**Hand-over note: glass lifter for a hire fleet**

I visited a firm that hires out glazing equipment. Its customers carry panes up stairs by hand, with three or four people. It wants a tracked stair-climbing glass lifter that one person can work, and would take 60 a year. Its own workshop will repair them, with ordinary tools.

**Load.** Rated payload is 300 kg. The everyday pane is about 1.0 by 2.2 m and 50 kg. The edges must stay free for setting. Whatever holds the glass must meet EN 13155 with a safety factor of 2.

**Stairs.** Up to 35 degrees, rise up to 190 mm, going up to 320 mm, climbed at 0.1 m/s or more with the full load. The track base may be at most 600 mm wide.

**Setting.** The operator stands the pane upright, turns it a quarter turn either way in its own plane, and swings it at least 60 degrees to one side. An upright everyday pane must rise by at least 350 mm. If some position can't take the load, the machine has to refuse it; hire customers don't read manuals.

**Mass.** At most 230 kg ready for work, because it travels on a small tail lift.

**Supply.** 24 V, and 1.2 hours at 1,000 W on one charge. An empty battery is changed on site without tools.

**Environment.** Building sites, outdoors, IP54.

**Cost.** They can pay if our build cost stays under about EUR 12,000. At this volume they won't fund tooling.

The designer's answer:

**What the stair asks for**

With 300 kg on a machine budgeted at 187 kg, 487 kg climbs. On 35 degrees that pulls back with 487 × 9.81 × sin 35° = 2.7 kN. Friction under the belts adds about 1 kN at a coefficient of 0.25.

The longest step has its nosings √(320² + 190²) = 372 mm apart. A flat track run of 750 mm is just over twice that, so at least two nosings always carry it. Wheel clusters would be lighter, but they drop the load from step to step, which is wrong for glass. I choose two belts, 70 mm wide, with their middles 420 mm apart.

**Getting onto the first step**

The belt rises at 44 degrees from a knee roller to a drive pulley whose centre is 212 mm above the floor, so a 190 mm nosing still meets the belt below the pulley's centre, where the belt can pull the nose up. Between knee and tail the belt slides on a routed HDPE strip. A row of small rollers would let a nosing press the belt in between them. A 14 x 6 mm rib inside the belt runs in grooves and takes the side force when the machine turns on the spot.

**Traction**

Each belt has a 500 W, 3,000 rpm gearmotor with 125:1 reduction, rated 120 N m. On a pitch radius of 45.8 mm the pair pulls 2 × 120 / 0.0458 = 5.2 kN, against 3.7 kN needed. At 24 rpm the belt runs at 0.115 m/s. The 2 N m spring brake holds 250 N m at the pulley before losses; the slope asks for 63 N m.

The gearbox carries one end of the shaft. A 6004 bearing in the outer nose plate carries the other, so the pulley doesn't overhang. Its outer ring stands still under the load, so a slip fit is enough; bonded in, it would need heat to come out. Both seats are bored in line after welding.

**Where 300 kg can stand**

This decides the layout. The mast hinges 48 mm behind the tail axle and leans over the tracks. A carriage runs along it, and a tilting arm on the carriage carries the glass. With the mast at 45 degrees and the arm folded, the middle of a centred pane stays 132 to 556 mm ahead of the tail axle over the whole lift.

With the arm out and the pane upright, it lies 464 mm behind the axle with the lift down, and 40 mm behind at full lift. To balance 300 kg at 464 mm, the machine's own centre of mass would have to lie 300 × 464 / 187 = 744 mm ahead of the axle, practically at the knee. A counterweight would break the 230 kg limit, and outriggers don't fit a stair.

So the machine works to a load chart, as a crane does. A weighing pin under the lift, a load pin under the mast's actuator, position sensors and two inclinometers tell the controller where the centre of gravity is. It stops a move before the machine can tip.

**Three screw actuators**

Hydraulics would need a pump, and could leak onto finished floors. Self-locking 24 V screw actuators hold without power, and are bought.

- Mast: 20 kN on its shortest lever of 207 mm gives 4.1 kN m. With the mast folded to 8 degrees and the lift down, the pane needs 300 × 9.81 × 0.75 = 2.2 kN m, and the mast's own parts add to that. With the lift up, the pane alone needs 4.0 kN m, so the controller blocks that fold.
- Lift: pane, carriage and arm weigh about 380 kg, or 3.7 kN, against 6 kN. The stroke is 600 mm.
- Arm: at the same low mast angle the pane asks for 2.07 kN m. On a lever of 156 mm that is 13.3 kN, and the arm's own parts add about 2 kN, against 16 kN.

The carriage runs on four 35 mm track rollers, 530 mm apart, in folded channels inside the mast rails. With the mast folded low, the pane puts about 2 kN on each upper roller.

**Turning the glass by hand**

Motors for swing and rotation would add two drives, and the cost aim rules them out. On an upright post the pane's weight doesn't turn the swing, so a hand is enough.

The head swings on a 35 mm spindle. With the post upright and the pane's middle 236 mm out, bending is 2,943 × 236 / 4,210 = 165 MPa against a yield of 345 for S355. The head's own weight, with the eight cups called for below, adds about 11 MPa and takes the factor just below 2, so the spindle must grow. The weld at its shoulder must still be checked. A sprung pin locks the swing. A second bolt, which only the controller can draw, keeps it locked unless the post is plumb and the chart allows every swing position. Rotation runs between two 270 mm discs with an acetal disc between them, and has its own index pin.

The swing stops at 61 degrees. At 70, a cup frame turned crosswise would run 23 mm into the carriage's rubber pads as the arm folds home. The frame's back lies 72 mm from the swing's axis, and the pads' corners lie 183 mm behind that axis and 168 mm to the side. At 61 degrees this leaves 72 + 183 × cos 61° - 168 × sin 61° = 14 mm.

**Holding the pane**

Edge clamps would be in the way of the frame. Four hand-pumped suction cups of 75 kg each, rated at a factor of 2, make 300 kg. Each has a gauge and a leak alarm with its own cell, so no hose or lead crosses the turning joints. The cups slide on square tubes to suit the pane, with index pins and end stops.

**Made without tooling**

At 60 a year no mould or die pays. The frames are sawn tube and laser-cut plate, welded. Covers and boxes are folded sheet, and pins and bosses are turned. Only the pendant's case and its back are printed. The sliding handle's aluminium profile is the clear exception: unless a supplier stocks its section, it needs an extrusion die. As nobody pays for a die, it must become a stock slotted profile, with its fit in the mast rails worked out again.

S355 goes where the stress is, as in the track beams, mast rails and actuator lugs. S235 serves for much of the rest. Pin holes are reamed after welding, since weld shrinkage would spoil them. The lugs under the mast and lift actuators are reamed on their crossbars, before the side members close off the reamer's path.

**Power and cables**

A 24 V, 55 Ah lithium pack holds 1,320 Wh. Its box hangs behind the mast on a stud in a hook. The operator unplugs it, pulls a spring bolt and lifts it out.

The track motors' bridges sit in a sealed box between the motors, because the nose housing around them is vented and drained. Two cables bow round the mast hinge to reach it. A hanging loop feeds the arm through the full lift, and coiled cables follow the sliding handle. The stop button opens the contactor, and the brakes close.

**Assembly and service**

The track frame gets its slides, rollers, drives and belts first. The carriage enters the mast from the top, before the head goes on. Mast and base meet on one 20 mm pin, with shims to take up weld scatter.

For a belt change the covers, the nose plate and the idler come off, and the endless belt slips off sideways. The control box opens outward and is wired where it stands.

**Check against the brief**

- Payload 300 kg: to be tested. The arm's actuator needs about 13.3 + 2 = 15.3 of its 16 kN with four cups, and about 0.3 kN more with eight. A pane held 21 mm too high uses up the 0.4 kN left, so the arm's lever must grow or the mast fold less far. Upright, I estimate 300 kg at full lift, 215 kg at 500 mm, 100 kg at 220 mm and 60 kg with the lift down, all with four cups.
- Refusing unsafe positions: to be tested.
- EN 13155: missed with four cups, to be tested with eight. The four add up to exactly 300 kg, so a 300 kg pane that sits off centre overloads some of them. Eight cups must replace the four, in two sets that each hold 300 kg alone at a factor of 2. They add over 6 kg, so the mass, the load chart and the arm actuator's load have to be worked out again.
- 35 degree stair: the belts' pull and support on the nosings are met by calculation. Their grip isn't shown: unless the cleats hook on, it takes a coefficient of tan 35° = 0.70, to be tested on wet nosings. Getting onto a 190 mm first step, and stability on the flight: to be tested. Speed: met, 0.115 m/s against 0.1.
- Base width: met, 536 of 600 mm over the belt-tension lugs.
- Rotation: met, 90 degrees each way. Swing: met, 61 degrees against 60.
- Rise of an upright pane: 424 mm against 350, with the mast at 45 degrees. Met for travel; stability with 50 kg at the bottom is to be tested, as the four extra cups cut the 60 kg there to about 54 kg.
- Mass: the budget is 187 kg. Adding up the sections suggests nearer 208 kg with four cups and over 214 kg with eight, too near 230 kg to call met; the stair then asks for 3.9 kN of the belts' 5.2 kN. To be weighed.
- Running time: 1.32 hours at 1,000 W on nominal capacity, which leaves only a tenth for losses and ageing cells. To be tested. Battery change without tools: met.
- IP54 outdoors: to be tested. Gaskets, sealed corners and split cable entries serve it.
- Free pane edges: met, the cups hold only the face.
- One operator: to be tested, above all turning 300 kg by hand.
- Repair with ordinary tools: missed for the bushes, the rollers' bearings and the disc's slotted nut, which takes a hook spanner. The bushes are pressed in, so an internal puller is supplied with the fleet, as is the hook spanner. The rollers' bearings are pressed in too and would need a press, so rollers are stocked with axle and bearings fitted. Whether the firm accepts this is still to be asked.
- Cost: not costed; the parts list and labour have to be priced against EUR 12,000 before release. Hand swing and rotation, bought actuators and largely tool-free processes serve it.
- No tooling: missed as long as the sliding handle's profile needs a die. Suppliers must say whether the ribbed, cleated belt can be made without a mould; if not, the tracks must take a stock belt.

Open points, not yet in the model below:
- These hold up release: eight cups, a thicker swing spindle, a longer lever for the arm's actuator or a mast that folds less far, a stock handle profile and star knobs for its clamping levers.

One weak spot stays open: if a clamping lever of the sliding handle is left pointing forward, a crosswise cup frame can catch it as the arm folds at 61 degrees of swing. Pointing down, as fitted, the lever is clear. As that rests on the operator, a star knob must replace each lever.

design.py (build123d, millimetres) builds the pieces and their assembly, and ends with product, the parts list, where each made piece names the folder of its shop programs. Its other words: bodies: what moves as one, the first standing still; joins: how the copies of a body hold; joints: a tree, each at 0 in the pose drawn; stops: copies that meet at the end of a range; loops: pins that close a linkage; couples: gears, screws, belts and cables; cables: drawn only; order: each copy with the way it comes from, and how far; show: about six seconds of the product at work; carries: the load of its use; yearly: how many are made in a year; spec: the ratings, loads, sizes and flows of such a product; drives: what moves each axis; tools: tool points with their payload. Part 1 of 5:

FILE: design.py
"""Tracked stair-climbing glass lifter, 24 V, 300 kg: track base, tilting mast, lift carriage and cup arm, on the first step of a stair."""

import math

from build123d import *


# ---------------------------------------------------------------- Pose
PITCH = 23.5
MAST_ANGLE, MAST_RANGE = 39.5, (8, 61)  # between mast and tracks
LIFT, LIFT_STROKE = 220, 600
ARM_RANGE = 45
SWING, SWING_RANGE = 44, (-20, 61)  # from facing forward toward edgewise; at 61 even a crosswise cup frame clears the carriage with the arm folded
TURN_RANGE = 180
HANDLE_OUT, HANDLE_STROKE = 628, 844
STAY_ANGLE = 44  # forward of the mast

# ---------------------------------------------------------------- Track base: x toward the tail, z up, from the tail axle
TRACK_Y = 210
BELT_W, BELT_T, CLEAT_H, CLEATS = 70, 9, 7, 34
BELT_PITCH, TOOTH_H, TOOTH_R, CORD = 8, 3.4, 2.6, 0.686  # HTD 8M, ISO 13050
RIB, RIB_GROOVE = (14, 6), (16, 7)  # the belt's guide rib over its teeth and the groove for it in rollers, pulleys and slides, wide and high
TAIL, KNEE, IDLER, PULLEY = (0, 0), (-750, 0), (-721, 84), (-908, 162)
ROLLER_R, ROLLER_W = 34, 72
PULLEY_TEETH, GAP_DEPTH, GAP_R, GAP_LIP = 36, 3.6, 2.7, 0.8  # HTD 8M
PULLEY_R = round(PULLEY_TEETH * BELT_PITCH / (2 * math.pi) - CORD, 2)
TREAD_R = ROLLER_R + BELT_T + CLEAT_H
SLIDE_T, SLIDE_LIP, SLIDE_TOP, SLIDE_CHAMFER = 10, 7, -6, 6
SLIDE_SCREW_Y, SLIDE_SUNK, RIVET_NUT_D, RIVET_POCKET = 24, 1.5, 7, (14, 1)  # the pockets clear the heads of the rivet nuts
BEAM = (80, 40, 3)  # wide, high, wall
BEAM_X = (-712, -42)
BEAM_Z = -ROLLER_R + SLIDE_T + BEAM[1] / 2
BEAM_TOP = BEAM_Z + BEAM[1] / 2
SLIDE_X, SLIDE_SCREWS = (-716, -56), (-290, -100, 100, 290)
NOSE_BEAM_S, NOSE_SLIDE_S, NOSE_SLIDE_SCREWS = (36, 162), (42, 156), (-30, 30)
NOSE_BLOCK = (16, 50)
NOSE_SCREWS = ((170, 20), (170, 46))
NOSE_BLOCK_H = (NOSE_SCREWS[0][1] + NOSE_SCREWS[1][1]) / 2
PLATE_T, COVER_T = 5, 2
FRAME_Y = TRACK_Y - BEAM[0] / 2  # inner face of the beams
PLATE_Y = BEAM[0] / 2 + PLATE_T / 2  # middle of the side plates, from the middle of the belt
COVER_Y = BEAM[0] / 2 + PLATE_T  # inside of the covers, likewise
COVER_TOP, COVER_FOOT = 70, -5
ROOF = ((-928, 235), (-901, 235), (-692, 118), (-668, COVER_TOP))
ROOF_BAND, COVER_X = 24, (-666.5, 20)
COVER_SCREWS, INNER_COVER_SCREW = ((-632, 3), (-72, 3)), (-632, 27)
CHEEK_SCREWS = ((-662, 3), (145, 38))  # x, z and s, h
CROSS, ACTUATOR_CROSS = (40, 40, 4), (60, 40, 4)
CROSS_X = (-188, -120)
HINGE, HINGE_Y, HINGE_T = (48, 110), 156, 8
PIN_D, PIN_HEAD = 20, (26, 4)
BUSH = (20, 23, 11.5, 30, 1.5)  # ISO 3547: bore, outside, length, flange, flange thickness
MAST_BUSH = (20, 23, 21.5, 30, 1.5)  # likewise
SHIM, AXLE_SHIM_T, HINGE_SHIM_T = (28, 20.06), 1, 2  # DIN 988; nominal packs, which are chosen on assembly to suit the weldments
ROLLER_BEARING, PULLEY_BEARING = (20, 47, 14, 28.6), (20, 42, 12, 27)  # 6204 and 6004; the last is the inner ring
BEARING_PRESS, ROLLER_BORE, AXLE_D = 0.02, 40, 25  # N7 seats in the rollers
COLLAR, AXLE_BORE = (26, 11), 8.2
AXLE_END, AXLE_SPACER = BEAM[0] / 2 - 1, (26, 20.1, (BEAM[0] - ROLLER_W) / 2 - AXLE_SHIM_T)  # the axles end short of the plates, which clamp the inner rings through the spacers
SPIGOT = (15, 5)  # of the tension collar, in the tail axle's end
TENSION_X, TENSION_Y, TENSION_LUG, TENSION_SCREW_L = -36, 1, (12, 13, 16), 40
WASHER = (27, 5)
WORM_OFFSET, WORM_RATIO, GEARBOX_W, GEARBOX_R = 42, 25, 70, 39
REDUCER_RATIO, REDUCER_W, SUN_R, GEARBOX_PCD, GEARBOX_PILOT = 5, 42, 8, 62, 30  # the planetary stage behind the worm
GEARBOX_FACE = GEARBOX_W / 2 + REDUCER_W
PILOT_SEAT, PULLEY_SEAT = GEARBOX_PILOT + 0.04, PULLEY_BEARING[1] + 0.02  # bored in line after welding; the bearing's is a slip fit, H7
GEARBOX_Y = FRAME_Y - PLATE_T - GEARBOX_FACE
SHAFT_D, PULLEY_HUB, KEY = 20, 3, (6, 6, 56)  # key DIN 6885 A
SHAFT_SHOULDER = TRACK_Y - ROLLER_W / 2 - GEARBOX_Y
SHAFT_END = SHAFT_SHOULDER + ROLLER_W + PULLEY_HUB + PULLEY_BEARING[2] - 1
KEYWAY_R = SHAFT_D / 2 + 2.8
PAN_T, PAN_FLOOR, PAN_BACK, PAN_TOP, PAN_S = 3, -27, -652, 28, 100
DRAIN_D, DRAINS = 10, tuple((x, y) for x in (-745, -668) for y in (-145, 0, 145))  # in the pan's floor
HOUSING_T, HOUSING_H, HOUSING_NOSE, HOUSING_EAVE = 1.5, (1, 127), (222, 55, 54), -55  # the eave sheds rain behind the pan
TIE, TIES = (20, 10), ((170, 6), (-25, 122))
HOUSING_SCREW_Y, PAN_SCREW_S = (-145, 0, 145), 88
TRACTION_HALF, TRACTION_S, TRACTION_BOARDS_S, LID_POST = 47, (24, 218), (172, 94), (5.5, 40)  # the sealed box of the track bridges
TRACTION_H = TIES[0][1] + TIE[1] / 2
TRACTION_SCREWS, TRACTION_FOOT_D = tuple((y, s) for s in (40, TIES[0][0]) for y in (-25, 25)), 7.1
COIL_D, ACTUATOR_D, TRACTION_D, LINK_D = 5.5, 9, 13, 14  # cables
GLAND_HOLE, ENTRY_PITCH, ENTRY_RIM = 12, 18, 3
PAN_ENTRY_AT, TRACTION_ENTRY_Z, TRACK_CLIPS_Y, CLIP_REACH = (40, 6), 32, (112, 139), 7
CLINCH = {4: (5.4, 7.9, 2), 5: (6.4, 8.7, 2)}  # hole, body and height of self-clinching nuts
SENSOR_HOLES = 48

# ---------------------------------------------------------------- Actuators: pin to pin drawn in, stroke, the neck of a lengthened rear eye, and frame size
HEAVY, MEDIUM, LIGHT = (52, 60, 35, 80), (50, 50, 32, 76), (40, 40, 28, 60)  # tube from the side and across, rod and motor of the 20, 16 and 6 kN frames
TILT_ACTUATOR, LIFT_ACTUATOR, ARM_ACTUATOR = (505, 275, 40, HEAVY), (820, LIFT_STROKE, 0, LIGHT), (410, 150, 0, MEDIUM)
EYE_W, EYE_R, EYE_PIN, GEAR_CASE, MOTOR_TOP, MOTOR_GAP = 25, 18, 16, (24, 85), 262, 2
LUG_T, LUG_H, LUG_Y = 8, 26, 17
PIN_CLIP = (12, 23, 1.3)  # DIN 6799 12: groove, outside, thickness
TILT_DROP = 10  # under the crossmember's middle, for a lever of 207 with the mast folded
TILT_FOOT = (CROSS_X[0] - ACTUATOR_CROSS[0] / 2 - LUG_H, BEAM_Z - TILT_DROP)

# ---------------------------------------------------------------- Mast: n forward, u along it, from its hinge
RAIL, RAIL_N, RAIL_Y, RAIL_U = (50, 40, 2.5), 60, 150, (-30, 1252)  # width and wall
RAIL_BACK, RAIL_IN, RAIL_OUT = RAIL_N - RAIL[0] / 2, RAIL_Y - RAIL[1] / 2, RAIL_Y + RAIL[1] / 2
RAIL_SCREWS, LEVER_U = (210, 460, 715, 1012, 1180), 1210
RAIL_PAD, RAIL_PAD_U, RAIL_PLUG_U, CARRIAGE_PLUG_U = (8, 30), (250, 540), 60, 70
FOOT_BAR = (50, 30, 4)
MAST_LUG_Y, MAST_LUG_T, MAST_BOSS_L = 141, 10, 22
MAST_BOSS_Y = HINGE_Y - HINGE_T / 2 - HINGE_SHIM_T - MAST_BUSH[4] - 0.25  # its outer face
LIFT_N = RAIL_N + 1  # the lift actuator's axis; its cap passes the tilt bar at 5
TILT_BAR, TILT_BAR_U, TILT_EYE = (40, 50, 5), 822, (-78, 772)
GUSSET_T = 4
MAST_CLIP_Y, CARRIAGE_CLIP = 65, (115, 550)
YOKE_T, YOKE_N, YOKE_U = 6, (12, 70), (1080, 1150)
GRIP_U, GRIP_Y, GRIP_BACK, GRIP_D, GRIP_BEND, GRIP_SCREW_Y = 1130, 130, -102, 25, 50, 90
CHANNEL_T, CHANNEL_GAP, CHANNEL_LEG, CHANNEL_BEND, CHANNEL_L = 5, 36, 36, 7.5, 1222
BUFFER_D, BUFFER_Y = 20, 107
BOX_N, BOX_U, BOX_Y, BOX_T, LID_T, LID_LIP = (-92, 8), (112, 560), 145, 1.5, 2, 24
BATTERY_BOX_D = 100
GASKET, FLAT_GASKET, GASKET_SET, CORNER_SEAL = (8, 4), 6, 2.8, 5  # foam, wide and thick, squeezed by 30%
SEALING_WASHER = (7, 3.2, 0.5)  # under the control lid's screws
PACK_SCREWS, LID_SCREWS_U = ((-82, 230), (-82, 440)), (150, 530)
HANGER_AT, FOOT_STUD_AT = (-42, 480), (150, 27)  # the battery's studs: n, u on its outer wall, and u, depth on its front wall
STUD, STUD_Z, STUD_PLAY = (18, 10), (1, 5, 8.5), 0.5  # flanges and neck; where the neck begins and ends, and the top
BRACKET_T, BRACKET_TOP, REST_H, BAIL_AT, BAIL, BAIL_LEAN, BAIL_SCREWS = 3, 512, 60, (-12, 50), (38, 42, 6), 25, 44
LATCH_U, LATCH_BOLT, LATCH_N, LATCH_SCREWS, KEEPER = 458, (8, 6, 10), (-84, 4), ((-62, 12), (-18, -12)), (26, 4, 10)  # bolt: across, over the lid, travel; keeper: wide, thick, hole
CONTROL_N, CONTROL_POST, STRAP, STRAPS_U, STRAP_SCREWS = -27, (5.5, 35), (30, 4), (132, 540), 50  # the control box opens outward
CONTROL_Y = RAIL_IN - CHANNEL_LEG + STRAP[1]  # its floor
PACK_N, PACK_U, PACK_DEEP, PACK_CHANNEL = (-87.5, 3.5), (121, 485), (6.5, 97.5), (17, 20)
ISOLATOR_N, ISOLATOR_DEEP, PILOT_FUSE_AT, PLUG_N, PLUG_DEEP, PLUG_HOLES = -55, 78, (-53, 25), -5, 53, 52
CONTACTOR, FUSE, FUSE_BLOCK, STUD_GAP, EAR_H = (36, 42), (20, 18), (80, 36, 18), 18, 3  # wide and high
CONTACTOR_N, FUSE_N, SWITCHGEAR_U, SWITCHGEAR_HOLES, FUSE_BLOCK_U = -16, -78, 515, 44, 162
TOP_ENTRY_DEEP, BOTTOM_ENTRY_DEEP = 26, 22
BOARD_T, STANDOFF_H, STANDOFF_D, STANDOFF_THREAD = 1.6, 10, 4.2, 6
BRIDGE_BOARD, CONTROL_BOARD, PENDANT_BOARD, BOARD_INSET = (80, 76), (84, 100), (64, 120), 4.5
BRIDGES_U, CONTROL_U = (227, 305, 383), 474
POWER_PLUG_H, SIGNAL_PLUG_H, COIL_R, COIL_PITCH = 13, 6.5, 9, 14
BRIDGE_PLUGS = {"supply": (0, 29), "motor": (0, 9), "control": (-16, -32), "sensor": (16, -32)}
CONTROL_PLUGS = {"tilt": (-22, -44), "lift": (0, -44), "arm": (22, -44), "left": (-22, -34), "right": (0, -34), "slope": (22, -34),
                 "pendant": (-24, 44), "rockers": (-6, 44), "stop": (11, 44), "bus": (27, 44), "supply": (-35, 22), "load": (35, -15), "weight": (35, 7), "bolt": (-35, -21)}
PENDANT_PLUGS = {"link": (0, -48), "joystick": (0, -32), "keypad": (0, 26), "display": (18, 38)}

# ---------------------------------------------------------------- Upper mast and head
PROFILE, PROFILE_L, PROFILE_GROOVE, PROFILE_PORTS = (44, 34), 1100, (9, 9.5), 14.5
HEAD_U = RAIL_U[1] + HANDLE_OUT
STOP_SCREW_DOWN = HEAD_U + HANDLE_STROKE - HANDLE_OUT - LEVER_U + 7.5  # its head meets the clamping lever's stud
HEAD_BAR, HEAD_HALF, HEAD_BACK, HEAD_LOW, HEAD_T, CHEEK_T = (60, 25, 2), 171, -33, 1848, 2, 6
HEAD_TOP = HEAD_U + HEAD_BAR[1]
HEAD_DECK = HEAD_TOP - 2 * HEAD_BAR[2]
HEAD_FRONT, HEAD_GAP = RAIL_N - HEAD_BAR[0] / 2, 40  # the lift's rod and the carriage's column pass in front of the box, between the two bars
HEAD_MID, HEAD_LUGS_Y = (HEAD_BACK + HEAD_FRONT) / 2, (-150, 0, 150)
HANDLE_ROOT, HANDLE_RISE, HANDLE_REACH, HANDLE_SCREWS = (35, 1865), 11, 148, (20, 55)
STAY_PIVOT, STAY_L, STAY_D, STAY_BEND, STAY_START, STAY_SCREWS = (66, 1892), 410, 20, 40, 24, (36, 66)
STAY_RANGE, STAY_STOP_R, EAR_T = (-60, 0), 17, 5  # folded back, it clears the raised carriage with the handle stowed
STAY_Y = HEAD_HALF + CHEEK_T + EAR_T + STAY_D / 2
FOAM_D, FOAM_START = 27, 88
PENDANT, PENDANT_AT, PENDANT_LEAN, PENDANT_WALL, PENDANT_LID = (80, 170, 29), (-50, 1910), 27, 3, 3
PENDANT_SCREWS, PENDANT_BOARD_Z, PENDANT_MOUNT = (32, 77), 19, (15, 1872)
PENDANT_GASKET, PENDANT_GASKET_SET = 2, 1.4  # foam, squeezed by 30%
JOYSTICK_AT, DISPLAY_AT, DISPLAY = -12, 58, (46, 26)
STOP_BUTTON = (10, 110)  # n, y: on the deck, open to a palm from above
ROCKERS_Y, ROCKER_N, ROCKER_HOLE, HEAD_GLANDS = (-85, -125), -5, 20, ((8, -25), (8, 25))

# ---------------------------------------------------------------- Carriage: n as on the mast, u from its lower end
CARRIAGE_LOW, CARRIAGE_L, CARRIAGE_TUBE, CARRIAGE_N = -25, 1180, (40, 40, 2), 125
CARRIAGE_FRONT = CARRIAGE_N + CARRIAGE_TUBE[0] / 2
CARRIAGE_BAR, CARRIAGE_BARS_U, COLUMN = (40, 40, 4), (660, 1160), (50, 60, 3)  # the cheeks end on the lower bar's wall
PAD, PAD_FROM = (27, 36), 40
CHEEK_Y, LIFT_CHEEK_T, CHEEK_U = 88, 8, (35, 640)
ROLLERS_U, LIFT_ROLLER, GUIDES_U, GUIDE = (70, 600), (35, 18), (125, 545), (24, 12)
BUFFER_U = (CARRIAGE_LOW + ROLLERS_U[0] - (LIFT_ROLLER[0] + BUFFER_D) / 2, CARRIAGE_LOW + LIFT_STROKE + ROLLERS_U[1] + (LIFT_ROLLER[0] + BUFFER_D) / 2)
MOUNT_T, MOUNT_U, FOOT_BOLTS = 10, (70, 265), tuple((y, u) for y in (-68, 68) for u in (105, 230))
LIFT_EYE_U = LUG_H + LIFT_ACTUATOR[0] - CARRIAGE_LOW

# ---------------------------------------------------------------- Arm
ARM_PIVOT, ARM_FOOT_EYE, ARM_EYE_Z = (350, 120), (220, 262), 545
FOOT_U, FOOT_HALF, FOOT_SIDE_T, CASTOR_N = (85, 250), 45, 8, 298
FOOT_FACE = CARRIAGE_FRONT + MOUNT_T
POST, POST_Z, BOSS_D = (45, 45, 4), (-24, 594), 32
BOSS_L = 2 * (FOOT_HALF - BUSH[4] - 0.25)
QUADRANT_T, LATCH_R, LATCH_AT, SWING_STOP_R = 10, 92, 160, 66
SWING_HOLES = (SWING_RANGE[0], 0, 25, SWING, SWING_RANGE[1])
BOLT_R, BOLT_AT, BOLT_HOLE, BOLT_TRAVEL, SOLENOID = 60, 90, 11.5, 10, (36, 78)  # the swing's interlock
POST_SEAT, POST_CLIPS = (39, 115), (-5, (150, 420))  # the raw tube is sized for the spindle's foot
SPINDLE_D, SPINDLE_FOOT, PLUG_WELD, SWING_WASHER_T = 35, (POST_SEAT[0] - 0.2, 110), (12, 94), 4  # plug welds: hole, and how far under the post's end
SWING_BUSH = (SPINDLE_D, 39, 26, 47, 2)  # ISO 3547
SLEEVE_D, SLEEVE_BORE, SLEEVE_Z = 50, 38, (POST_Z[1] + QUADRANT_T + SWING_BUSH[4], 876)
DISC_Z, DISC_R, DISC_X, FIXED_DISC_T, THRUST_T, TURNING_DISC_T = 745, 135, 52, 10, 2, 8
RIBS_Z, INDEX_R, INDEX_AT, TURN_STOP_R, INDEX_PIN = (-100, 100), 100, 45, 70, 10
INDEX_HOLE, STOP_HEAD = 10.8, 13  # room for the scatter of the weldments; head of ISO 4762 M8
DISC_THREAD, DISC_WASHER_T = 17, 3  # M17 x 1, which passes the bush without touching its lining
LOCK_NUT, TAB_WASHER, TAB = (28, 5, 12), (24, 32, 1), (4, 7)  # DIN 981 KM 3: across, thick, floor of its slots; DIN 5406 MB 3: ring, over its tabs, thick; tabs: wide, the inner one's tip
PLUNGER_BOSS, RING_BOSS, KNOB_BOSS = (28, 16), (20, 14), (4, 12)  # across and high; the last, wall and high
SPINE, SPINE_TOP, SPINE_FEET, SPINE_Y, SPINE_KNOB_Z, SPINE_PIN_Z = (45, 45, 2), 320, (-320, -20), 23.5, 240, 270
SPINE_X = DISC_X + FIXED_DISC_T + THRUST_T + TURNING_DISC_T + SPINE[0] / 2
EXTENSION, EXTENSION_L, EXTENSION_HOLES, CAP_T = (40, 40, 4), (1380, 1030), tuple(range(155, 700, 95)), 8  # drawn out, it bears twice the load without set
ROWS_Z = (585, 680)  # upper row above the disc, lower row below it
ROW_STOPS = tuple(EXTENSION_HOLES[-1] + 2 + SPINE_PIN_Z - foot + STOP_HEAD / 2 for foot in SPINE_FEET)  # stop screws, from the extensions' outer ends
ROW_PLATE = (46, 68, 5)  # it spreads the crossbars' welds, and keeps them clear of the other extension
CROSSBAR, CROSSBAR_L, CROSSBAR_KNOB = (30, 30, 2), 250, 100
CROSSBAR_X = SPINE_X + EXTENSION[0] / 2 + ROW_PLATE[2] + CROSSBAR[0] / 2
CUP_BAR, CUP_BAR_L, CUP_REACH, CUP_DROP = (25, 25, 2), 450, 250, 9
CUP_STOPS, CUP_PIN, CUP_PIN_TRAVEL = tuple(CUP_REACH + 35 * k for k in range(-3, 4)), (5, 5), 6  # where the knob's sprung pin finds a hole
CUP_STOP_BACK, CUP_STOP_HEAD = 410, 8.5  # the cup bar's stop screw, from the cup
CUP_PACKER = (40, 20, 3)  # it keeps the cup plate clear of the other cup's bar
CUP_PLATE, CUP_SCREWS, CUP_R, CUP_H = (40, 90, 6), 64, 110, 70
CUP_X = CROSSBAR_X + CUP_BAR[0] / 2 + CUP_PACKER[2] + CUP_PLATE[2]

# ---------------------------------------------------------------- Props
PANE, PANE_AT = (1000, 2200, 20), (10, -45)
STEP_RISE, STEP_GOING, STEP_T, STAIR_Y, STEP_CLEAT = 185, 315, 48, (-400, 400), 503
LANDING_L, LANDING_APRON, LANDING_LEG, LANDING_FOOT = 660, 108, 55, (104, 22)


# ================================================================ Sketch and feature helpers
def polar(radius, degrees, centre=(0, 0)):
    return centre[0] + radius * math.cos(math.radians(degrees)), centre[1] + radius * math.sin(math.radians(degrees))


def heading(a, b):
    return math.degrees(math.atan2(b[1] - a[1], b[0] - a[0]))


def tangent(a, b):
    """The heading of the tangent from circle a to circle b, each (x, y, r); r is negative where the path turns right."""
    return heading(a, b) - math.degrees(math.asin((b[2] - a[2]) / math.dist(a[:2], b[:2])))


def wrap_edges(circles):
    circles = [(*c, 0)[:3] for c in circles]
    ways = [tangent(a, b) for a, b in zip(circles, circles[1:] + circles[:1])]
    edges = []
    for k, (c, after) in enumerate(zip(circles, circles[1:] + circles[:1])):
        way_in, way_out = ways[k - 1], ways[k]
        sweep = (way_out - way_in) % 360 if c[2] > 0 else -((way_in - way_out) % 360)
        if c[2]:
            edges.append(Edge.make_three_point_arc(*(polar(c[2], way_in + sweep * part - 90, c) for part in (0, 0.5, 1))))
        edges.append(Edge.make_line(polar(c[2], way_out - 90, c), polar(after[2], way_out - 90, after)))
    return edges


def wrap(*circles):
    """The face inside a band laid anticlockwise round points (x, y) and circles (x, y, r)."""
    return Face(Wire(wrap_edges(circles)))


def turn_at(a, b, c):
    return (heading(b, c) - heading(a, b) + 180) % 360 - 180


def outline(*corners):
    """A polygon whose corners (x, y) are sharp and (x, y, r) round."""
    circles = []
    for a, b, c in zip(corners[-1:] + corners[:-1], corners, corners[1:] + corners[:1]):
        turn = turn_at(a, b, c)
        r = math.copysign((*b, 0)[2], turn)
        circles.append((*polar(r / math.cos(math.radians(turn / 2)), heading(a, b) + turn / 2 + 90, b), r))
    return wrap(*circles)


def beside(points, gap):
    """The line that runs to the left of points, gap away."""
    moved = [polar(gap, heading(*points[:2]) + 90, points[0])]
    for a, b, c in zip(points, points[1:], points[2:]):
        turn = turn_at(a, b, c)
        moved.append(polar(gap / math.cos(math.radians(turn / 2)), heading(a, b) + turn / 2 + 90, b))
    return moved + [polar(gap, heading(*points[-2:]) + 90, points[-1])]


def folded(points, t, radius=None):
    """The section of a sheet of thickness t that lies to the left of points; a third number is that bend's inside radius."""
    other, this_side, that_side = beside(points, t), [], []
    for a, b, c, d in zip(points, points[1:], points[2:], other[1:]):
        r, left = (*b, radius or t)[2], turn_at(a, b, c) > 0
        this_side.append((*b[:2], r + t * left))
        that_side.append((*d, r + t * (not left)))
    return outline(points[0], *this_side, points[-1], other[-1], *that_side[::-1], other[0])


def corner_radius(size):
    return 2 * size[2] if size[2] < 4 else 1.5 * size[2]


def corner_reach(size):
    """From the axis of a square tube to the crest of its corner."""
    return (size[0] / 2 - corner_radius(size)) * math.sqrt(2) + corner_radius(size)


def box_tube(size, start, end):
    """Adds a length of rectangular tube along z."""
    with BuildSketch(Plane.XY.offset(start)) as section:
        RectangleRounded(*size[:2], corner_radius(size))
        RectangleRounded(size[0] - 2 * size[2], size[1] - 2 * size[2], corner_radius(size) - size[2], mode=Mode.SUBTRACT)
    extrude(section.sketch, end - start, dir=(0, 0, 1))


def holes(d, *centres):
    """Cuts round holes in the open sketch."""
    with Locations(*centres):
        Circle(d / 2, mode=Mode.SUBTRACT)


def arc_slot(radius, start, sweep, pin):
    """Cuts the slot in which a pin runs through sweep degrees and meets its ends."""
    inset = math.degrees(0.2 / radius)
    SlotArc(Edge.make_three_point_arc(*(polar(radius, a) for a in (start + inset, start + sweep / 2, start + sweep - inset))), pin + 0.4, mode=Mode.SUBTRACT)


FROM_BASE = (Align.CENTER, Align.CENTER, Align.MIN)


def rod(at, along, d, length, mode=Mode.ADD):
    with Locations(Plane(at, z_dir=along)):
        Cylinder(d / 2, length, align=FROM_BASE, mode=mode)


def drill(at, along, d, depth, sink=0):
    """Cuts a hole from a face, with a 90 degree countersink of diameter sink."""
    rod(at, along, d, depth, Mode.SUBTRACT)
    if sink:
        with Locations(Plane(at, z_dir=along)):
            Cone(sink / 2, d / 2, (sink - d) / 2, align=FROM_BASE, mode=Mode.SUBTRACT)


def block(x, y, z, mode=Mode.ADD):
    with Locations((sum(x) / 2, sum(y) / 2, sum(z) / 2)):
        Box(abs(x[1] - x[0]), abs(y[1] - y[0]), abs(z[1] - z[0]), mode=mode)


def turned(*profile):
    """A piece turned about z from its half section, (r, z) by (r, z)."""
    with BuildPart() as piece:
        with BuildSketch(Plane.XZ):
            add(outline(*profile))
        revolve(axis=Axis.Z)
    return piece.part


def blind(d, mouth, depth, way):
    """The half section of a tapped blind hole, from its point out to its mouth; way is 1 if it opens toward +z."""
    return (0, mouth - way * (depth + 0.25 * d)), (0.42 * d, mouth - way * depth), (d / 2, mouth - way * depth), (d / 2, mouth)


def sink_of(d):
    return round(2.24 * d, 2)  # ISO 10642


def corners_of(size, inset, centre=(0, 0)):
    return [(centre[0] + a * (size[0] / 2 - inset), centre[1] + b * (size[1] / 2 - inset)) for a in (-1, 1) for b in (-1, 1)]


def in_row(*sizes):
    """The ways (x, y, d) of a row of cables in an entry."""
    return [((k - (len(sizes) - 1) / 2) * ENTRY_PITCH, 0, d) for k, d in enumerate(sizes)]


# Split cable entries: their window, which passes the plugs, and their ways
PAN_ENTRY = ((38, 20), in_row(TRACTION_D, TRACTION_D))
TRACTION_ENTRY = ((74, 20), in_row(*[TRACTION_D] * 4))
TOP_ENTRY = ((72, 18), in_row(ACTUATOR_D, COIL_D, COIL_D, COIL_D))
BOTTOM_ENTRY = ((74, 30), [(x, y, d) for (x, _, d), rows in zip(in_row(LINK_D, TRACTION_D, ACTUATOR_D, COIL_D), ((0,), (-7, 7), (-7, 7), (-9, 0, 9))) for y in rows])


def window(plane, entry, wall):
    """Cuts the opening for a split cable entry."""
    with BuildSketch(plane) as opening:
        RectangleRounded(*entry[0], 2)
    extrude(opening.sketch, wall, mode=Mode.SUBTRACT)


X, Y, Z = Vector(1, 0, 0), Vector(0, 1, 0), Vector(0, 0, 1)
SIDES = (-1, 1)  # left, right
CLEAR = {3: 3.4, 4: 4.5, 5: 5.5, 6: 6.6, 8: 9, 10: 11}

# The nose has coordinates of its own: s up the belt's sloping run from the knee, h square to it.
BELT_PATH = ((*TAIL, ROLLER_R), (*IDLER, -TREAD_R), (*PULLEY, PULLEY_R - TOOTH_H), (*KNEE, ROLLER_R))
NOSE_ANGLE = -tangent(*BELT_PATH[2:])
NOSE_ORIGIN = polar(ROLLER_R, 270 - NOSE_ANGLE, KNEE)
PULLEY_S, PULLEY_H = math.sqrt(math.dist(PULLEY, KNEE) ** 2 - (PULLEY_R - TOOTH_H - ROLLER_R) ** 2), PULLEY_R - TOOTH_H


def nose(s, h, *radius):
    return *polar(h, 90 - NOSE_ANGLE, polar(s, 180 - NOSE_ANGLE, NOSE_ORIGIN)), *radius


# ================================================================ Track frame
def slide_holes(stations):
    return [(side * SLIDE_SCREW_Y, z) for z in stations for side in SIDES]


def make_track_beam():
    half = (BEAM_X[1] - BEAM_X[0]) / 2
    with BuildPart() as beam:
        box_tube(BEAM, -half, half)
        for x, z in slide_holes(SLIDE_SCREWS):
            drill((x, -BEAM[1] / 2, z + (sum(SLIDE_X) - sum(BEAM_X)) / 2), Y, RIVET_NUT_D, BEAM[2])
    return beam.part


def make_nose_beam():
    half = (NOSE_BEAM_S[1] - NOSE_BEAM_S[0]) / 2
    with BuildPart() as beam:
        box_tube(BEAM, -half, half)
        for x, z in slide_holes(NOSE_SLIDE_SCREWS):
            drill((x, -BEAM[1] / 2, z), Y, RIVET_NUT_D, BEAM[2])
    return beam.part


def make_nose_block():
    pitch = NOSE_SCREWS[1][1] - NOSE_SCREWS[0][1]
    with BuildPart() as bar:
        Box(*NOSE_BLOCK, BEAM[0])
        for y in (-pitch / 2, pitch / 2):
            drill((0, y, BEAM[0] / 2), -Z, 8, 22)
    return bar.part


def knee_plate(side):
    lip = SLIDE_TOP + ROLLER_R + 1
    with BuildPart() as plate:
        with BuildSketch():
            add(wrap((*KNEE, ROLLER_R - 1), (SLIDE_X[0] - 1, 1 - ROLLER_R), (SLIDE_X[0] - 1, COVER_FOOT), (-615, COVER_FOOT), (-615, BEAM_TOP), (-665, 24), (*IDLER, 25),
                     nose(80, 54), nose(NOSE_SLIDE_S[1], 50), nose(NOSE_SLIDE_S[1], lip), nose(NOSE_SLIDE_S[0] - 1, lip), nose(NOSE_SLIDE_S[0] - 1, 1)))
            holes(4, CHEEK_SCREWS[0], nose(*CHEEK_SCREWS[1]), COVER_SCREWS[0])
        extrude(amount=PLATE_T / 2, both=True)
        for at in (KNEE, IDLER):
            drill((*at, -side * PLATE_T / 2), side * Z, CLEAR[8], PLATE_T, sink_of(8))
    return plate.part


def make_left_knee_plate():
    return knee_plate(-1)


def make_right_knee_plate():
    return knee_plate(1)


GEARBOX_HOLES = [polar(GEARBOX_PCD / 2, 45 + 90 * k) for k in range(4)]


def make_drive_plate():
    """The inner wall of a nose, which carries the gearbox"""
    top = beside(ROOF, -ROOF_BAND - 1)
    with BuildPart() as plate:
        with BuildSketch():
            add(wrap((*KNEE, ROLLER_R - 1), (-615, 1 - ROLLER_R), (-615, 40), (-660, 62), top[3], top[2], top[1], (*PULLEY, PULLEY_H - 1)))
            holes(CLEAR[8], KNEE, IDLER)
            holes(PILOT_SEAT, PULLEY)
            holes(CLEAR[6], *(nose(PULLEY_S + s, PULLEY_H + h) for s, h in GEARBOX_HOLES))
            holes(4, INNER_COVER_SCREW)
        extrude(amount=PLATE_T / 2, both=True)
    return plate.part


def make_tail_fork():
    with BuildPart() as fork:
        with BuildSketch():
            add(wrap((10, 0, 18), (-52, 18), (-86, BEAM_TOP), (-86, COVER_FOOT), (SLIDE_X[1] + 1, COVER_FOOT), (SLIDE_X[1] + 1, -18)))
            with Locations((2, 0)):
                SlotCenterToCenter(16, SPIGOT[0] + 0.3, mode=Mode.SUBTRACT)
            holes(4, COVER_SCREWS[1])
        extrude(amount=PLATE_T / 2, both=True)
    return fork.part


def make_tension_lug():
    with BuildPart() as lug:
        Box(*TENSION_LUG)
        drill((-TENSION_LUG[0] / 2, TENSION_Y, 0), X, 6, TENSION_LUG[0])
    return lug.part


def crossmember(size, tapped):
    with BuildPart() as tube:
        box_tube(size, -FRAME_Y, FRAME_Y)
        for z in tapped:
            drill((0, size[1] / 2, z), -Y, 4, size[2])
    return tube.part


def make_actuator_crossmember():
    return crossmember(ACTUATOR_CROSS, [CLIP_REACH + TRACTION_D / 2 - y for y in TRACK_CLIPS_Y])


def make_tail_crossmember():
    return crossmember(CROSS, (-SENSOR_HOLES / 2, SENSOR_HOLES / 2))


def make_eye_lug():
    """One of a pair that takes an actuator's eye; its pin lies at the origin."""
    with BuildPart() as lug:
        with BuildSketch():
            add(wrap((-18, -LUG_H), (18, -LUG_H), (0, 0, EYE_R)))
            holes(EYE_PIN, (0, 0))
        extrude(amount=LUG_T / 2, both=True)
    return lug.part


def make_lift_lug():
    """An eye lug that is powder coated with the mast or the carriage."""
    return make_eye_lug()


def make_tilt_foot_lug():
    """Its pin lies at the origin; x is up"""
    return plain_plate(wrap((TILT_DROP - 18, -LUG_H), (TILT_DROP + 18, -LUG_H), (0, 0, EYE_R)), LUG_T, (EYE_PIN, (0, 0)))


def make_hinge_plate():
    with BuildPart() as plate:
        with BuildSketch():
            add(wrap((CROSS_X[0] - 25, BEAM_TOP), (CROSS_X[1] + 25, BEAM_TOP), (10, 66), (*HINGE, 21), (-98, 60, 85), (-200, 52), (CROSS_X[0] - 25, 46)))
            add(outline((-150, 99, 5), (-116, 73, 5), (-91, 88, 5), (-103, 131, 5), (-128, 122, 20)), mode=Mode.SUBTRACT)
            add(outline((-85, 131, 5), (-74, 88, 5), (2, 122, 3)), mode=Mode.SUBTRACT)
            add(outline((-42, 84, 3), (17, 84, 5), (21, 121, 5)), mode=Mode.SUBTRACT)
            holes(PIN_D, HINGE)
        extrude(amount=HINGE_T / 2, both=True)
    return plate.part


def make_pan():
    """The floor of the drive housing, welded between the noses"""
    bottom = PAN_FLOOR - PAN_T
    knee = polar((bottom - nose(0, HOUSING_H[0])[1]) / math.sin(math.radians(NOSE_ANGLE)), 180 - NOSE_ANGLE, nose(0, HOUSING_H[0]))
    with BuildPart() as pan:
        with BuildSketch():
            add(folded([nose(PAN_S, HOUSING_H[0]), (*knee, 12), (PAN_BACK + PAN_T, bottom), (PAN_BACK + PAN_T, PAN_TOP)], PAN_T))
        extrude(amount=FRAME_Y - PLATE_T, both=True)
        for y in HOUSING_SCREW_Y:
            drill((*nose(PAN_SCREW_S, HOUSING_H[0]), y), (*polar(1, 90 - NOSE_ANGLE), 0), CLINCH[5][0], PAN_T)
        for y, s in TRACTION_SCREWS[:2]:
            drill((*nose(s, HOUSING_H[0]), y), (*polar(1, 90 - NOSE_ANGLE), 0), TRACTION_FOOT_D, PAN_T)
        for x, y in DRAINS:
            drill((x, PAN_FLOOR, y), -Y, DRAIN_D, PAN_T)
        window(Plane((PAN_BACK, PAN_ENTRY_AT[1], -PAN_ENTRY_AT[0]), Z, X), PAN_ENTRY, PAN_T)
    return pan.part


def make_nose_tie():
    with BuildPart() as tie:
        Box(*TIE, 2 * (FRAME_Y - PLATE_T))
        for z in (*HOUSING_SCREW_Y, *(y for y, _ in TRACTION_SCREWS[2:])):
            drill((0, -TIE[1] / 2, z), Y, 5, TIE[1])
    return tie.part


def slide(length, screws):
    half, top, (wide, deep) = BEAM[0] / 2, SLIDE_TOP + ROLLER_R, RIB_GROOVE
    with BuildPart() as strip:
        with BuildSketch():
            add(outline((-half, 0), (half + SLIDE_LIP, 0), (half + SLIDE_LIP, top), (half, top), (half, SLIDE_T), (-half, SLIDE_T)))
        extrude(amount=length / 2, both=True)
        chamfer(strip.edges().filter_by(Axis.X).group_by(Axis.Y)[0], SLIDE_CHAMFER)
        block((-wide / 2, wide / 2), (0, deep), (-length, length), Mode.SUBTRACT)
        for x, z in slide_holes(screws):
            drill((x, 0, z), Y, CLEAR[5], SLIDE_T, sink_of(5) + 2 * SLIDE_SUNK)
            drill((x, SLIDE_T, z), -Y, *RIVET_POCKET)
    return strip.part


def make_long_slide():
    return slide(SLIDE_X[1] - SLIDE_X[0], SLIDE_SCREWS)


def make_nose_slide():
    return slide(NOSE_SLIDE_S[1] - NOSE_SLIDE_S[0], NOSE_SLIDE_SCREWS)


# ================================================================ Running gear
def make_roller():
    r, w, seat, deep = ROLLER_R, ROLLER_W / 2, (ROLLER_BEARING[1] - BEARING_PRESS) / 2, ROLLER_W / 2 - ROLLER_BEARING[2]
    half = [(r - RIB_GROOVE[1], RIB_GROOVE[0] / 2), (r, RIB_GROOVE[0] / 2), (r, w - 1), (r - 1, w), (seat + 0.5, w), (seat, w - 0.5), (seat, deep), (ROLLER_BORE / 2, deep)]
    return turned(*half, *((x, -z) for x, z in half[::-1]))


def stepped_axle(bore):
    r, end, shoulder = ROLLER_BEARING[0] / 2, AXLE_END, ROLLER_W / 2 - ROLLER_BEARING[2]
    half = [(AXLE_D / 2, shoulder), (r, shoulder), (r, end - 0.5), (r - 0.5, end), *bore(end)]
    return turned(*half, *((x, -z) for x, z in half[::-1]))


def make_tail_axle():
    """The spigots of the tension collars carry it."""
    r, deep = SPIGOT[0] / 2, SPIGOT[1]
    return stepped_axle(lambda end: [(r + 0.5, end), (r, end - 0.5), (r, end - deep), *blind(8, end - deep, 24, 1)[::-1]])


def make_roller_axle():
    """One bolt from outside holds it, so that the idler comes out for a change of belt."""
    return stepped_axle(lambda end: [(AXLE_BORE / 2, end)])


def make_axle_spacer():
    return ring(*AXLE_SPACER)


def sunk_hole(d, top):
    return (sink_of(d) / 2, top), (CLEAR[d] / 2, top - (sink_of(d) - CLEAR[d]) / 2)


def make_tension_collar():
    r, spigot, end = COLLAR[0] / 2, SPIGOT[0] / 2 - 0.03, AXLE_END - COVER_Y - SPIGOT[1] + 0.5
    return turned((CLEAR[8] / 2, end), (spigot - 0.5, end), (spigot, end + 0.5), (spigot, 0), (r, 0), (r, COLLAR[1] - 1), (r - 1, COLLAR[1]), *sunk_hole(8, COLLAR[1]))


def make_end_washer():
    r, t = WASHER[0] / 2, WASHER[1]
    return turned((CLEAR[8] / 2, 0), (r, 0), (r, t - 1), (r - 1, t), *sunk_hole(8, t))


def pulley_blank():
    """Its hub lies against the outer bearing"""
    floor, low, high, top = PULLEY_H - RIB_GROOVE[1], (ROLLER_W - RIB_GROOVE[0]) / 2, (ROLLER_W + RIB_GROOVE[0]) / 2, ROLLER_W + PULLEY_HUB
    return turned((SHAFT_D / 2, 0.5), (SHAFT_D / 2 + 0.5, 0), (PULLEY_R, 0), (PULLEY_R, low), (floor, low), (floor, high), (PULLEY_R, high), (PULLEY_R, ROLLER_W),
                  (PULLEY_BEARING[3] / 2, ROLLER_W), (PULLEY_BEARING[3] / 2, top), (SHAFT_D / 2, top))


def pulley_section():
    """Of the toothed bar that the pulley is cut from."""
    lip, pitch = PULLEY_R - GAP_LIP, 360 / PULLEY_TEETH
    aside = math.degrees(math.asin((GAP_R + GAP_LIP + 0.05) / lip))
    gap = ((lip, -aside, GAP_LIP), (PULLEY_R - GAP_DEPTH + GAP_R, 0, -GAP_R), (lip, aside, GAP_LIP))
    return wrap(*((*polar(centre, k * pitch + angle), r) for k in range(PULLEY_TEETH) for centre, angle, r in gap))


def make_drive_pulley():
    with BuildPart() as pulley:
        with BuildSketch():
            add(pulley_section())
        extrude(amount=ROLLER_W + PULLEY_HUB)
        add(pulley_blank(), mode=Mode.INTERSECT)
        block((0, KEYWAY_R), (-KEY[0] / 2, KEY[0] / 2), (0, ROLLER_W + PULLEY_HUB), Mode.SUBTRACT)
    return pulley.part


BEARING_BOSS_D, BOSS_FLANGE = 52, (56, 3)


def make_bearing_boss():
    """Its seat is a slip fit without a shoulder: the outer ring goes where the shaft puts it."""
    seat, w, r = PULLEY_SEAT / 2, PULLEY_BEARING[2], BEARING_BOSS_D / 2
    flange, plate = BOSS_FLANGE[0] / 2, COVER_Y - ROLLER_W / 2 - PULLEY_HUB
    return turned((seat, -2), (r, -2), (r, plate), (flange, plate), (flange, plate + BOSS_FLANGE[1]), (r, plate + BOSS_FLANGE[1]), (r, w - 1), (r - 1, w), (seat + 0.5, w), (seat, w - 0.5))


NOSE_PLATE_R, NOSE_PLATE_S = 39, NOSE_SLIDE_S[1] + 2


def nose_plate(side):
    with BuildPart() as plate:
        with BuildSketch():
            add(wrap((*PULLEY, NOSE_PLATE_R), nose(NOSE_PLATE_S + 3, PULLEY_H - NOSE_PLATE_R + 3, 3), nose(NOSE_PLATE_S + 3, PULLEY_H + NOSE_PLATE_R - 3, 3)))
            holes(BEARING_BOSS_D + 0.1, PULLEY)
        extrude(amount=PLATE_T / 2, both=True)
        for at in NOSE_SCREWS:
            drill((*nose(*at), -side * PLATE_T / 2), side * Z, CLEAR[8], PLATE_T, sink_of(8))
    return plate.part


def make_left_nose_plate():
    return nose_plate(-1)


def make_right_nose_plate():
    return nose_plate(1)


def belt_line(out):
    return Wire(wrap_edges([(x, z, r + out) for x, z, r in BELT_PATH]))


def belt_spots(out, count, first):
    """Evenly spaced places round the belt, out from its inner face, x along it; one lies at the point first."""
    line = belt_line(out)
    start = line.param_at_point(first)
    parts = [(start + k / count) % 1 for k in range(count)]
    return [Location(line @ p, heading((0, 0), tuple(line % p))) for p in parts]


BELT_TEETH = round(belt_line(TOOTH_H + CORD).length / BELT_PITCH)


def make_track_belt():
    """Endless rubber track with round teeth and a guide rib inside, and cleats outside. The rib's notches are left out"""
    teeth = belt_spots(TOOTH_R, BELT_TEETH, (*polar(ROLLER_R + TOOTH_R, PITCH - 90), 0))
    with BuildPart() as belt:
        with BuildSketch():
            with Locations(*belt_spots(BELT_T, CLEATS, (*polar(ROLLER_R + BELT_T, PITCH - 90), 0))):
                add(outline((-19, 4), (-9, -CLEAT_H), (9, -CLEAT_H), (19, 4)))
            add(Face(belt_line(BELT_T + CLEAT_H)), mode=Mode.INTERSECT)
            add(Face(belt_line(BELT_T)))
            add(Face(belt_line(TOOTH_H)), mode=Mode.SUBTRACT)
            with Locations(*(t for t in teeth if (t.position - PULLEY).length > PULLEY_R + 6)):  # teeth in mesh with the pulley are left out
                Circle(TOOTH_R)
        extrude(amount=BELT_W / 2, both=True)
        with BuildSketch():
            add(Face(belt_line(TOOTH_H + 1)))
            add(Face(belt_line(-RIB[1])), mode=Mode.SUBTRACT)
        extrude(amount=RIB[0] / 2, both=True)
    return belt.part


# The braked gearmotor: output along z, worm and motor along x
# The teeth of its worm and planetary stages are left out
WORM_AT = (0, WORM_OFFSET, 0)


def along_worm(d, start, end, mode=Mode.ADD):
    rod((start, WORM_OFFSET, 0), X, d, end - start, mode)


def make_track_gearbox():
    with BuildPart() as case:
        Cylinder(GEARBOX_R, GEARBOX_W)
        along_worm(34, -22, 52)
        along_worm(76, 52, 60)
        Cylinder(35, 32, mode=Mode.SUBTRACT)
        Cylinder(13.03, GEARBOX_W, mode=Mode.SUBTRACT)
        along_worm(20, -16, 44, Mode.SUBTRACT)
        along_worm(10.06, -20, 60, Mode.SUBTRACT)
    return case.part


RING_R, PLANETS_Z = (REDUCER_RATIO - 1) * SUN_R, (GEARBOX_W / 2 + 1, GEARBOX_W / 2 + 19, GEARBOX_W / 2 + 25)  # planets from, to; carrier to


def make_track_reducer():
    with BuildPart() as case:
        rod((0, 0, GEARBOX_W / 2), Z, 2 * GEARBOX_R, REDUCER_W)
        rod((0, 0, GEARBOX_FACE), Z, GEARBOX_PILOT, 4)
        drill((0, 0, GEARBOX_W / 2), Z, 2 * RING_R, PLANETS_Z[2] - GEARBOX_W / 2 + 0.5)
        drill((0, 0, GEARBOX_W / 2), Z, 26.06, REDUCER_W + 4)
        for at in GEARBOX_HOLES:
            drill((*at, GEARBOX_FACE), -Z, 6, 14)
    return case.part


def make_track_motor():
    with BuildPart() as can:
        along_worm(76, 60, 190)
        along_worm(50, 75, 163, Mode.SUBTRACT)  # between the magnets
        along_worm(70, 60, 75, Mode.SUBTRACT)
        along_worm(70, 163, 183, Mode.SUBTRACT)
        along_worm(10.06, 183, 190, Mode.SUBTRACT)
    return can.part


def make_track_armature():
    with BuildPart() as rotor:
        along_worm(10, -19, 228)
        along_worm(17, -15, 25)  # worm
        along_worm(48.5, 78, 160)
        along_worm(24, 164, 180)  # commutator
        along_worm(56, 190.1, 195.6)  # brake disc
        along_worm(16, 224, 229)  # encoder magnet
    return rotor.part


def make_track_brake():
    with BuildPart() as brake:
        along_worm(76, 190, 222)
        along_worm(60, 190, 195.7, Mode.SUBTRACT)
        along_worm(12, 195, 222, Mode.SUBTRACT)
    return brake.part


def make_track_encoder():
    with BuildPart() as cap:
        along_worm(40, 222, 236)
        along_worm(18, 222, 230, Mode.SUBTRACT)
    return cap.part


KEY_Z = SHAFT_SHOULDER + ROLLER_W / 2


def make_worm_wheel():
    with BuildPart() as wheel:
        Cylinder(33, 20)
        Cylinder(13, GEARBOX_W)
        rod((0, 0, 0), Z, 2 * SUN_R, PLANETS_Z[1] - 0.5)  # sun
    return wheel.part

def make_drive_shaft():
    """With its planet carrier."""
    with BuildPart() as shaft:
        rod((0, 0, PLANETS_Z[1]), Z, 2 * RING_R - 2, PLANETS_Z[2] - PLANETS_Z[1])
        for k in range(3):
            rod((*polar((SUN_R + RING_R) / 2, 120 * k), PLANETS_Z[0]), Z, RING_R - SUN_R - 1, PLANETS_Z[1] - PLANETS_Z[0])
        rod((0, 0, PLANETS_Z[2]), Z, 26, SHAFT_SHOULDER - PLANETS_Z[2])
        rod((0, 0, SHAFT_SHOULDER), Z, SHAFT_D, SHAFT_END - SHAFT_SHOULDER)
        drill((0, 0, SHAFT_END), -Z, 8, 22)
        with BuildSketch(Plane((SHAFT_D / 2 - 3.5, 0, KEY_Z), Z, X)):
            SlotOverall(KEY[2], KEY[0])
        extrude(amount=KEY[1], mode=Mode.SUBTRACT)
    return shaft.part


def make_drive_key():
    with BuildPart() as key:
        with BuildSketch():
            SlotOverall(KEY[2], KEY[0])
        extrude(amount=KEY[1])
    return key.part


# ================================================================ Covers of the base
def track_cover(side):
    out = COVER_Y + COVER_T
    with BuildPart() as cover:
        with BuildSketch(Plane.YZ.offset(COVER_X[0])):
            add(folded([(out, COVER_FOOT), (out, COVER_TOP), (-out, COVER_TOP), (-out, COVER_FOOT)], COVER_T))
        extrude(amount=COVER_X[1] - COVER_X[0])
        with BuildSketch(Plane.XZ):
            add(outline((-680, COVER_TOP - 5), (-680, -10), (-647, -10), (COVER_X[0], COVER_TOP - 5)))
            add(outline((-60, -10), (30, -10), (30, 58), (20, 58), (12, 37), (-18, 37, 30), (-32, 20), (-60, 20, 4)))
        extrude(amount=out, both=True, mode=Mode.SUBTRACT)
        with BuildSketch(Plane.XZ):  # the inner skirt clears the drive housing and the crossmembers
            add(outline((COVER_X[0], COVER_TOP - 5), (-680, -10), (30, -10), (30, 20), (-641, 20), (-641, 52)))
        extrude(amount=side * out, mode=Mode.SUBTRACT)
        for x, z in COVER_SCREWS:
            drill((x, side * out, z), -side * Y, CLEAR[4], COVER_T)
        drill((INNER_COVER_SCREW[0], -side * out, INNER_COVER_SCREW[1]), side * Y, CLEAR[4], COVER_T)
    return cover.part


def make_left_track_cover():
    return track_cover(-1)


def make_right_track_cover():
    return track_cover(1)


ROOF_RADII = (40, 20)
ROOF_LINE = (ROOF[0], (*ROOF[1], ROOF_RADII[0]), (*ROOF[2], ROOF_RADII[1]), ROOF[3])


def make_nose_cheek():
    lip, clear = SLIDE_TOP + ROLLER_R + 1, NOSE_PLATE_R + 1
    with BuildPart() as cheek:
        with BuildSketch():
            add(outline(*ROOF_LINE, (-650, COVER_FOOT), (-677, COVER_FOOT), (-705, 121, 21), nose(80, 49), nose(122, 49, 3), nose(122, lip),
                        nose(NOSE_PLATE_S - 1, lip), nose(NOSE_PLATE_S - 1, PULLEY_H + clear, 3), nose(PULLEY_S, PULLEY_H + clear), (ROOF[0][0], PULLEY[1] + 20)))
            holes(2 * clear, PULLEY)
            holes(CLEAR[4], CHEEK_SCREWS[0], nose(*CHEEK_SCREWS[1]))
        extrude(amount=COVER_T / 2, both=True)
    return cheek.part


def make_inner_cheek():
    with BuildPart() as cheek:
        with BuildSketch():
            add(outline(*ROOF_LINE, *beside(ROOF, -ROOF_BAND)[::-1]))
        extrude(amount=COVER_T / 2, both=True)
    return cheek.part


def make_nose_roof():
    with BuildPart() as roof:
        with BuildSketch():
            add(folded([ROOF[3], (*ROOF[2], ROOF_RADII[1] - COVER_T), (*ROOF[1], ROOF_RADII[0] - COVER_T), ROOF[0]], COVER_T))
        extrude(amount=COVER_Y - COVER_T / 2, both=True)
    return roof.part


def make_drive_housing():
    """Drawn in the nose's coordinates, x against s."""
    s, h, r = HOUSING_NOSE
    low, high, slope = *HOUSING_H, NOSE_ANGLE + heading(ROOF[1], ROOF[2])
    crest = polar(r, 90 + slope, (-s, h))
    tip = (crest[0] - (crest[1] - low) / math.tan(math.radians(slope)), low)
    ridge = (crest[0] + (high - crest[1]) / math.tan(math.radians(slope)), high)
    with BuildPart() as housing:
        with BuildSketch():
            add(folded([(12 - PAN_SCREW_S, low), (*tip, r), (*ridge, 8), (-HOUSING_EAVE, high)], HOUSING_T))
        extrude(amount=FRAME_Y - PLATE_T - 0.5, both=True)
        for z in HOUSING_SCREW_Y:
            for x, y, way in ((-PAN_SCREW_S, low, -Y), (-TIES[0][0], low, -Y), (-TIES[1][0], high, Y)):
                drill((x, y, z), way, CLEAR[5], HOUSING_T)
        with BuildSketch(Plane.XZ.offset(-low)):  # vents
            with Locations((-128, -80), (-128, 80)):
                with GridLocations(13, 1, 4, 1):
                    SlotOverall(80, 4, rotation=90)
        extrude(amount=HOUSING_T, mode=Mode.SUBTRACT)
    return housing.part


def make_base_inclinometer():
    with BuildPart() as sensor:
        block((-15, 15), (-SENSOR_HOLES / 2 - 6, SENSOR_HOLES / 2 + 6), (0, 4))
        block((-15, 15), (-17, 17), (0, 16))
        for side in SIDES:
            drill((0, side * SENSOR_HOLES / 2, 0), Z, CLEAR[4], 4)
    return sensor.part


# ================================================================ Actuators: the rear pin at the origin, the rod along z, the motor toward +y
def motor_offset(frame):
    return frame[1] - frame[0] / 2 + frame[3] / 2 + MOTOR_GAP


def tube_section(frame, more=0):
    """What the tube has across beyond its width lies toward the motor."""
    half, r = frame[0] / 2 + more, frame[0] / 5 + more
    top = half + frame[1] - frame[0]
    return outline((-half, -half, r), (half, -half, r), (half, top, r), (-half, top, r))


def make_actuator_drive(size, pin=Y):
    (low, high, top), (tube, *_, motor), offset = (z + size[2] for z in (*GEAR_CASE, MOTOR_TOP)), size[3], motor_offset(size[3])
    with BuildPart() as drive:
        with BuildSketch(Plane.XY.offset(low)):
            add(wrap((0, 0, tube / 2 + 7), (0, offset, motor / 2 + 1)))
        extrude(amount=high - low)
        fillet(drive.edges().group_by(Axis.Z)[0], 6)
        rod((0, offset, high), Z, motor, top - high)
        fillet(drive.edges().group_by(Axis.Z)[-1], 8)
        with BuildSketch(Plane((0, 0, 0), pin.cross(Z), -pin)):
            add(wrap((0, 0, EYE_R - 1), (EYE_R - 1, low + 1), (1 - EYE_R, low + 1)))
            holes(EYE_PIN, (0, 0))
        extrude(amount=EYE_W / 2, both=True)
    return drive.part


def make_actuator_tube(size):
    wide, across, ram, _ = size[3]
    with BuildPart() as tube:
        with BuildSketch(Plane.XY.offset(GEAR_CASE[1] + size[2])):
            add(tube_section(size[3]))
            holes(3, *((x, y) for x in (-8, 8) for y in (-wide / 2, across - wide / 2)))
            holes(ram + 0.2, (0, 0))
        extrude(amount=size[0] - 42 - GEAR_CASE[1] - size[2])
    return tube.part


def make_actuator_cap(size):
    with BuildPart() as cap:
        with BuildSketch(Plane.XY.offset(size[0] - 42)):
            add(tube_section(size[3], 1))
            holes(size[3][2] + 0.2, (0, 0))
        extrude(amount=12)
    return cap.part


def make_actuator_rod(size, pin=Y):
    """Its eye lies at the origin."""
    with BuildPart() as ram:
        rod((0, 0, EYE_R - 2), -Z, size[3][2], size[0] + EYE_R - 4 - GEAR_CASE[1] - size[2])
        chamfer(ram.edges().group_by(Axis.Z)[-1], size[3][2] / 2 - 10)
        for side in SIDES:
            rod(pin * (side * EYE_W / 2), pin * side, 58, 6, Mode.SUBTRACT)
        drill(pin * -EYE_W, pin, EYE_PIN, 2 * EYE_W)
    return ram.part


def make_cable_tie():
    with BuildPart() as tie:
        with BuildSketch():
            add(tube_section(HEAVY, 1.2))
            add(tube_section(HEAVY), mode=Mode.SUBTRACT)
        extrude(amount=4.8)
    return tie.part


EYE_GRIP = 2 * LUG_Y + LUG_T
CLIP_GROOVE = (-EYE_GRIP - 0.4, -EYE_GRIP - 2)


def make_eye_pin():
    r, floor, (near, far) = EYE_PIN / 2 - 0.05, PIN_CLIP[0] / 2, CLIP_GROOVE
    return turned((0, 3), (r + 2.5, 3), (r + 3, 2.5), (r + 3, 0), (r, 0), (r, near), (floor, near), (floor, far), (r, far), (r, far - 2.5), (r - 1, far - 3.5), (0, far - 3.5))


LOAD_PIN_HEAD = 20


def make_load_pin():
    """An eye pin with strain gauges and their amplifier; its flange lies against the tube under the lugs and keeps it from turning"""
    with BuildPart() as pin:
        add(make_eye_pin())
        with BuildSketch():
            add(wrap((0, 0, 13), (0.3 - LUG_H, 13), (0.3 - LUG_H, -13)))
        extrude(amount=4)
        rod((0, 0, 0), Z, 22, LOAD_PIN_HEAD)
    return pin.part


MAST_PIN_L = 2 * (HINGE_Y + AXLE_SHIM_T) + HINGE_T
ARM_PIN_L = 2 * (FOOT_HALF + FOOT_SIDE_T) + 0.6
PIN_R, PIN_TAPPED = PIN_D / 2 - 0.02, 17


def make_mast_pin():
    """It runs through both hinge plates and both bushes, so that it can't cock in them."""
    end = MAST_PIN_L / 2
    half = [(PIN_R, end - 1), (PIN_R - 1, end), *blind(8, end, PIN_TAPPED, 1)[::-1]]
    return turned(*half, *((r, -z) for r, z in half[::-1]))


def make_arm_pin():
    head, high = PIN_HEAD
    return turned((0, high), (head / 2 - 1, high), (head / 2, high - 1), (head / 2, 0), (PIN_R, 0), (PIN_R, 1 - ARM_PIN_L), (PIN_R - 1, -ARM_PIN_L), *blind(8, -ARM_PIN_L, PIN_TAPPED, -1)[::-1])


# ================================================================ Mast
def make_mast_rail():
    """Drawn with its outer face toward +y."""
    with BuildPart() as rail:
        box_tube(RAIL, *RAIL_U)
        for u, d in (*((u, 5) for u in RAIL_SCREWS), (LEVER_U, 12), (RAIL_PLUG_U, GLAND_HOLE)):
            drill((0, RAIL[1] / 2, u), -Y, d, RAIL[2])
    return rail.part


def plain_tube(size, start, end):
    with BuildPart() as tube:
        box_tube(size, start, end)
    return tube.part


def plain_plate(shape, t, *bores):
    """A flat piece with holes (d, centre, ...)."""
    with BuildPart() as plate:
        with BuildSketch():
            add(shape)
            for d, *centres in bores:
                holes(d, *centres)
        extrude(amount=t / 2, both=True)
    return plate.part


def make_foot_bar():
    return plain_tube(FOOT_BAR, -RAIL_IN, RAIL_IN)
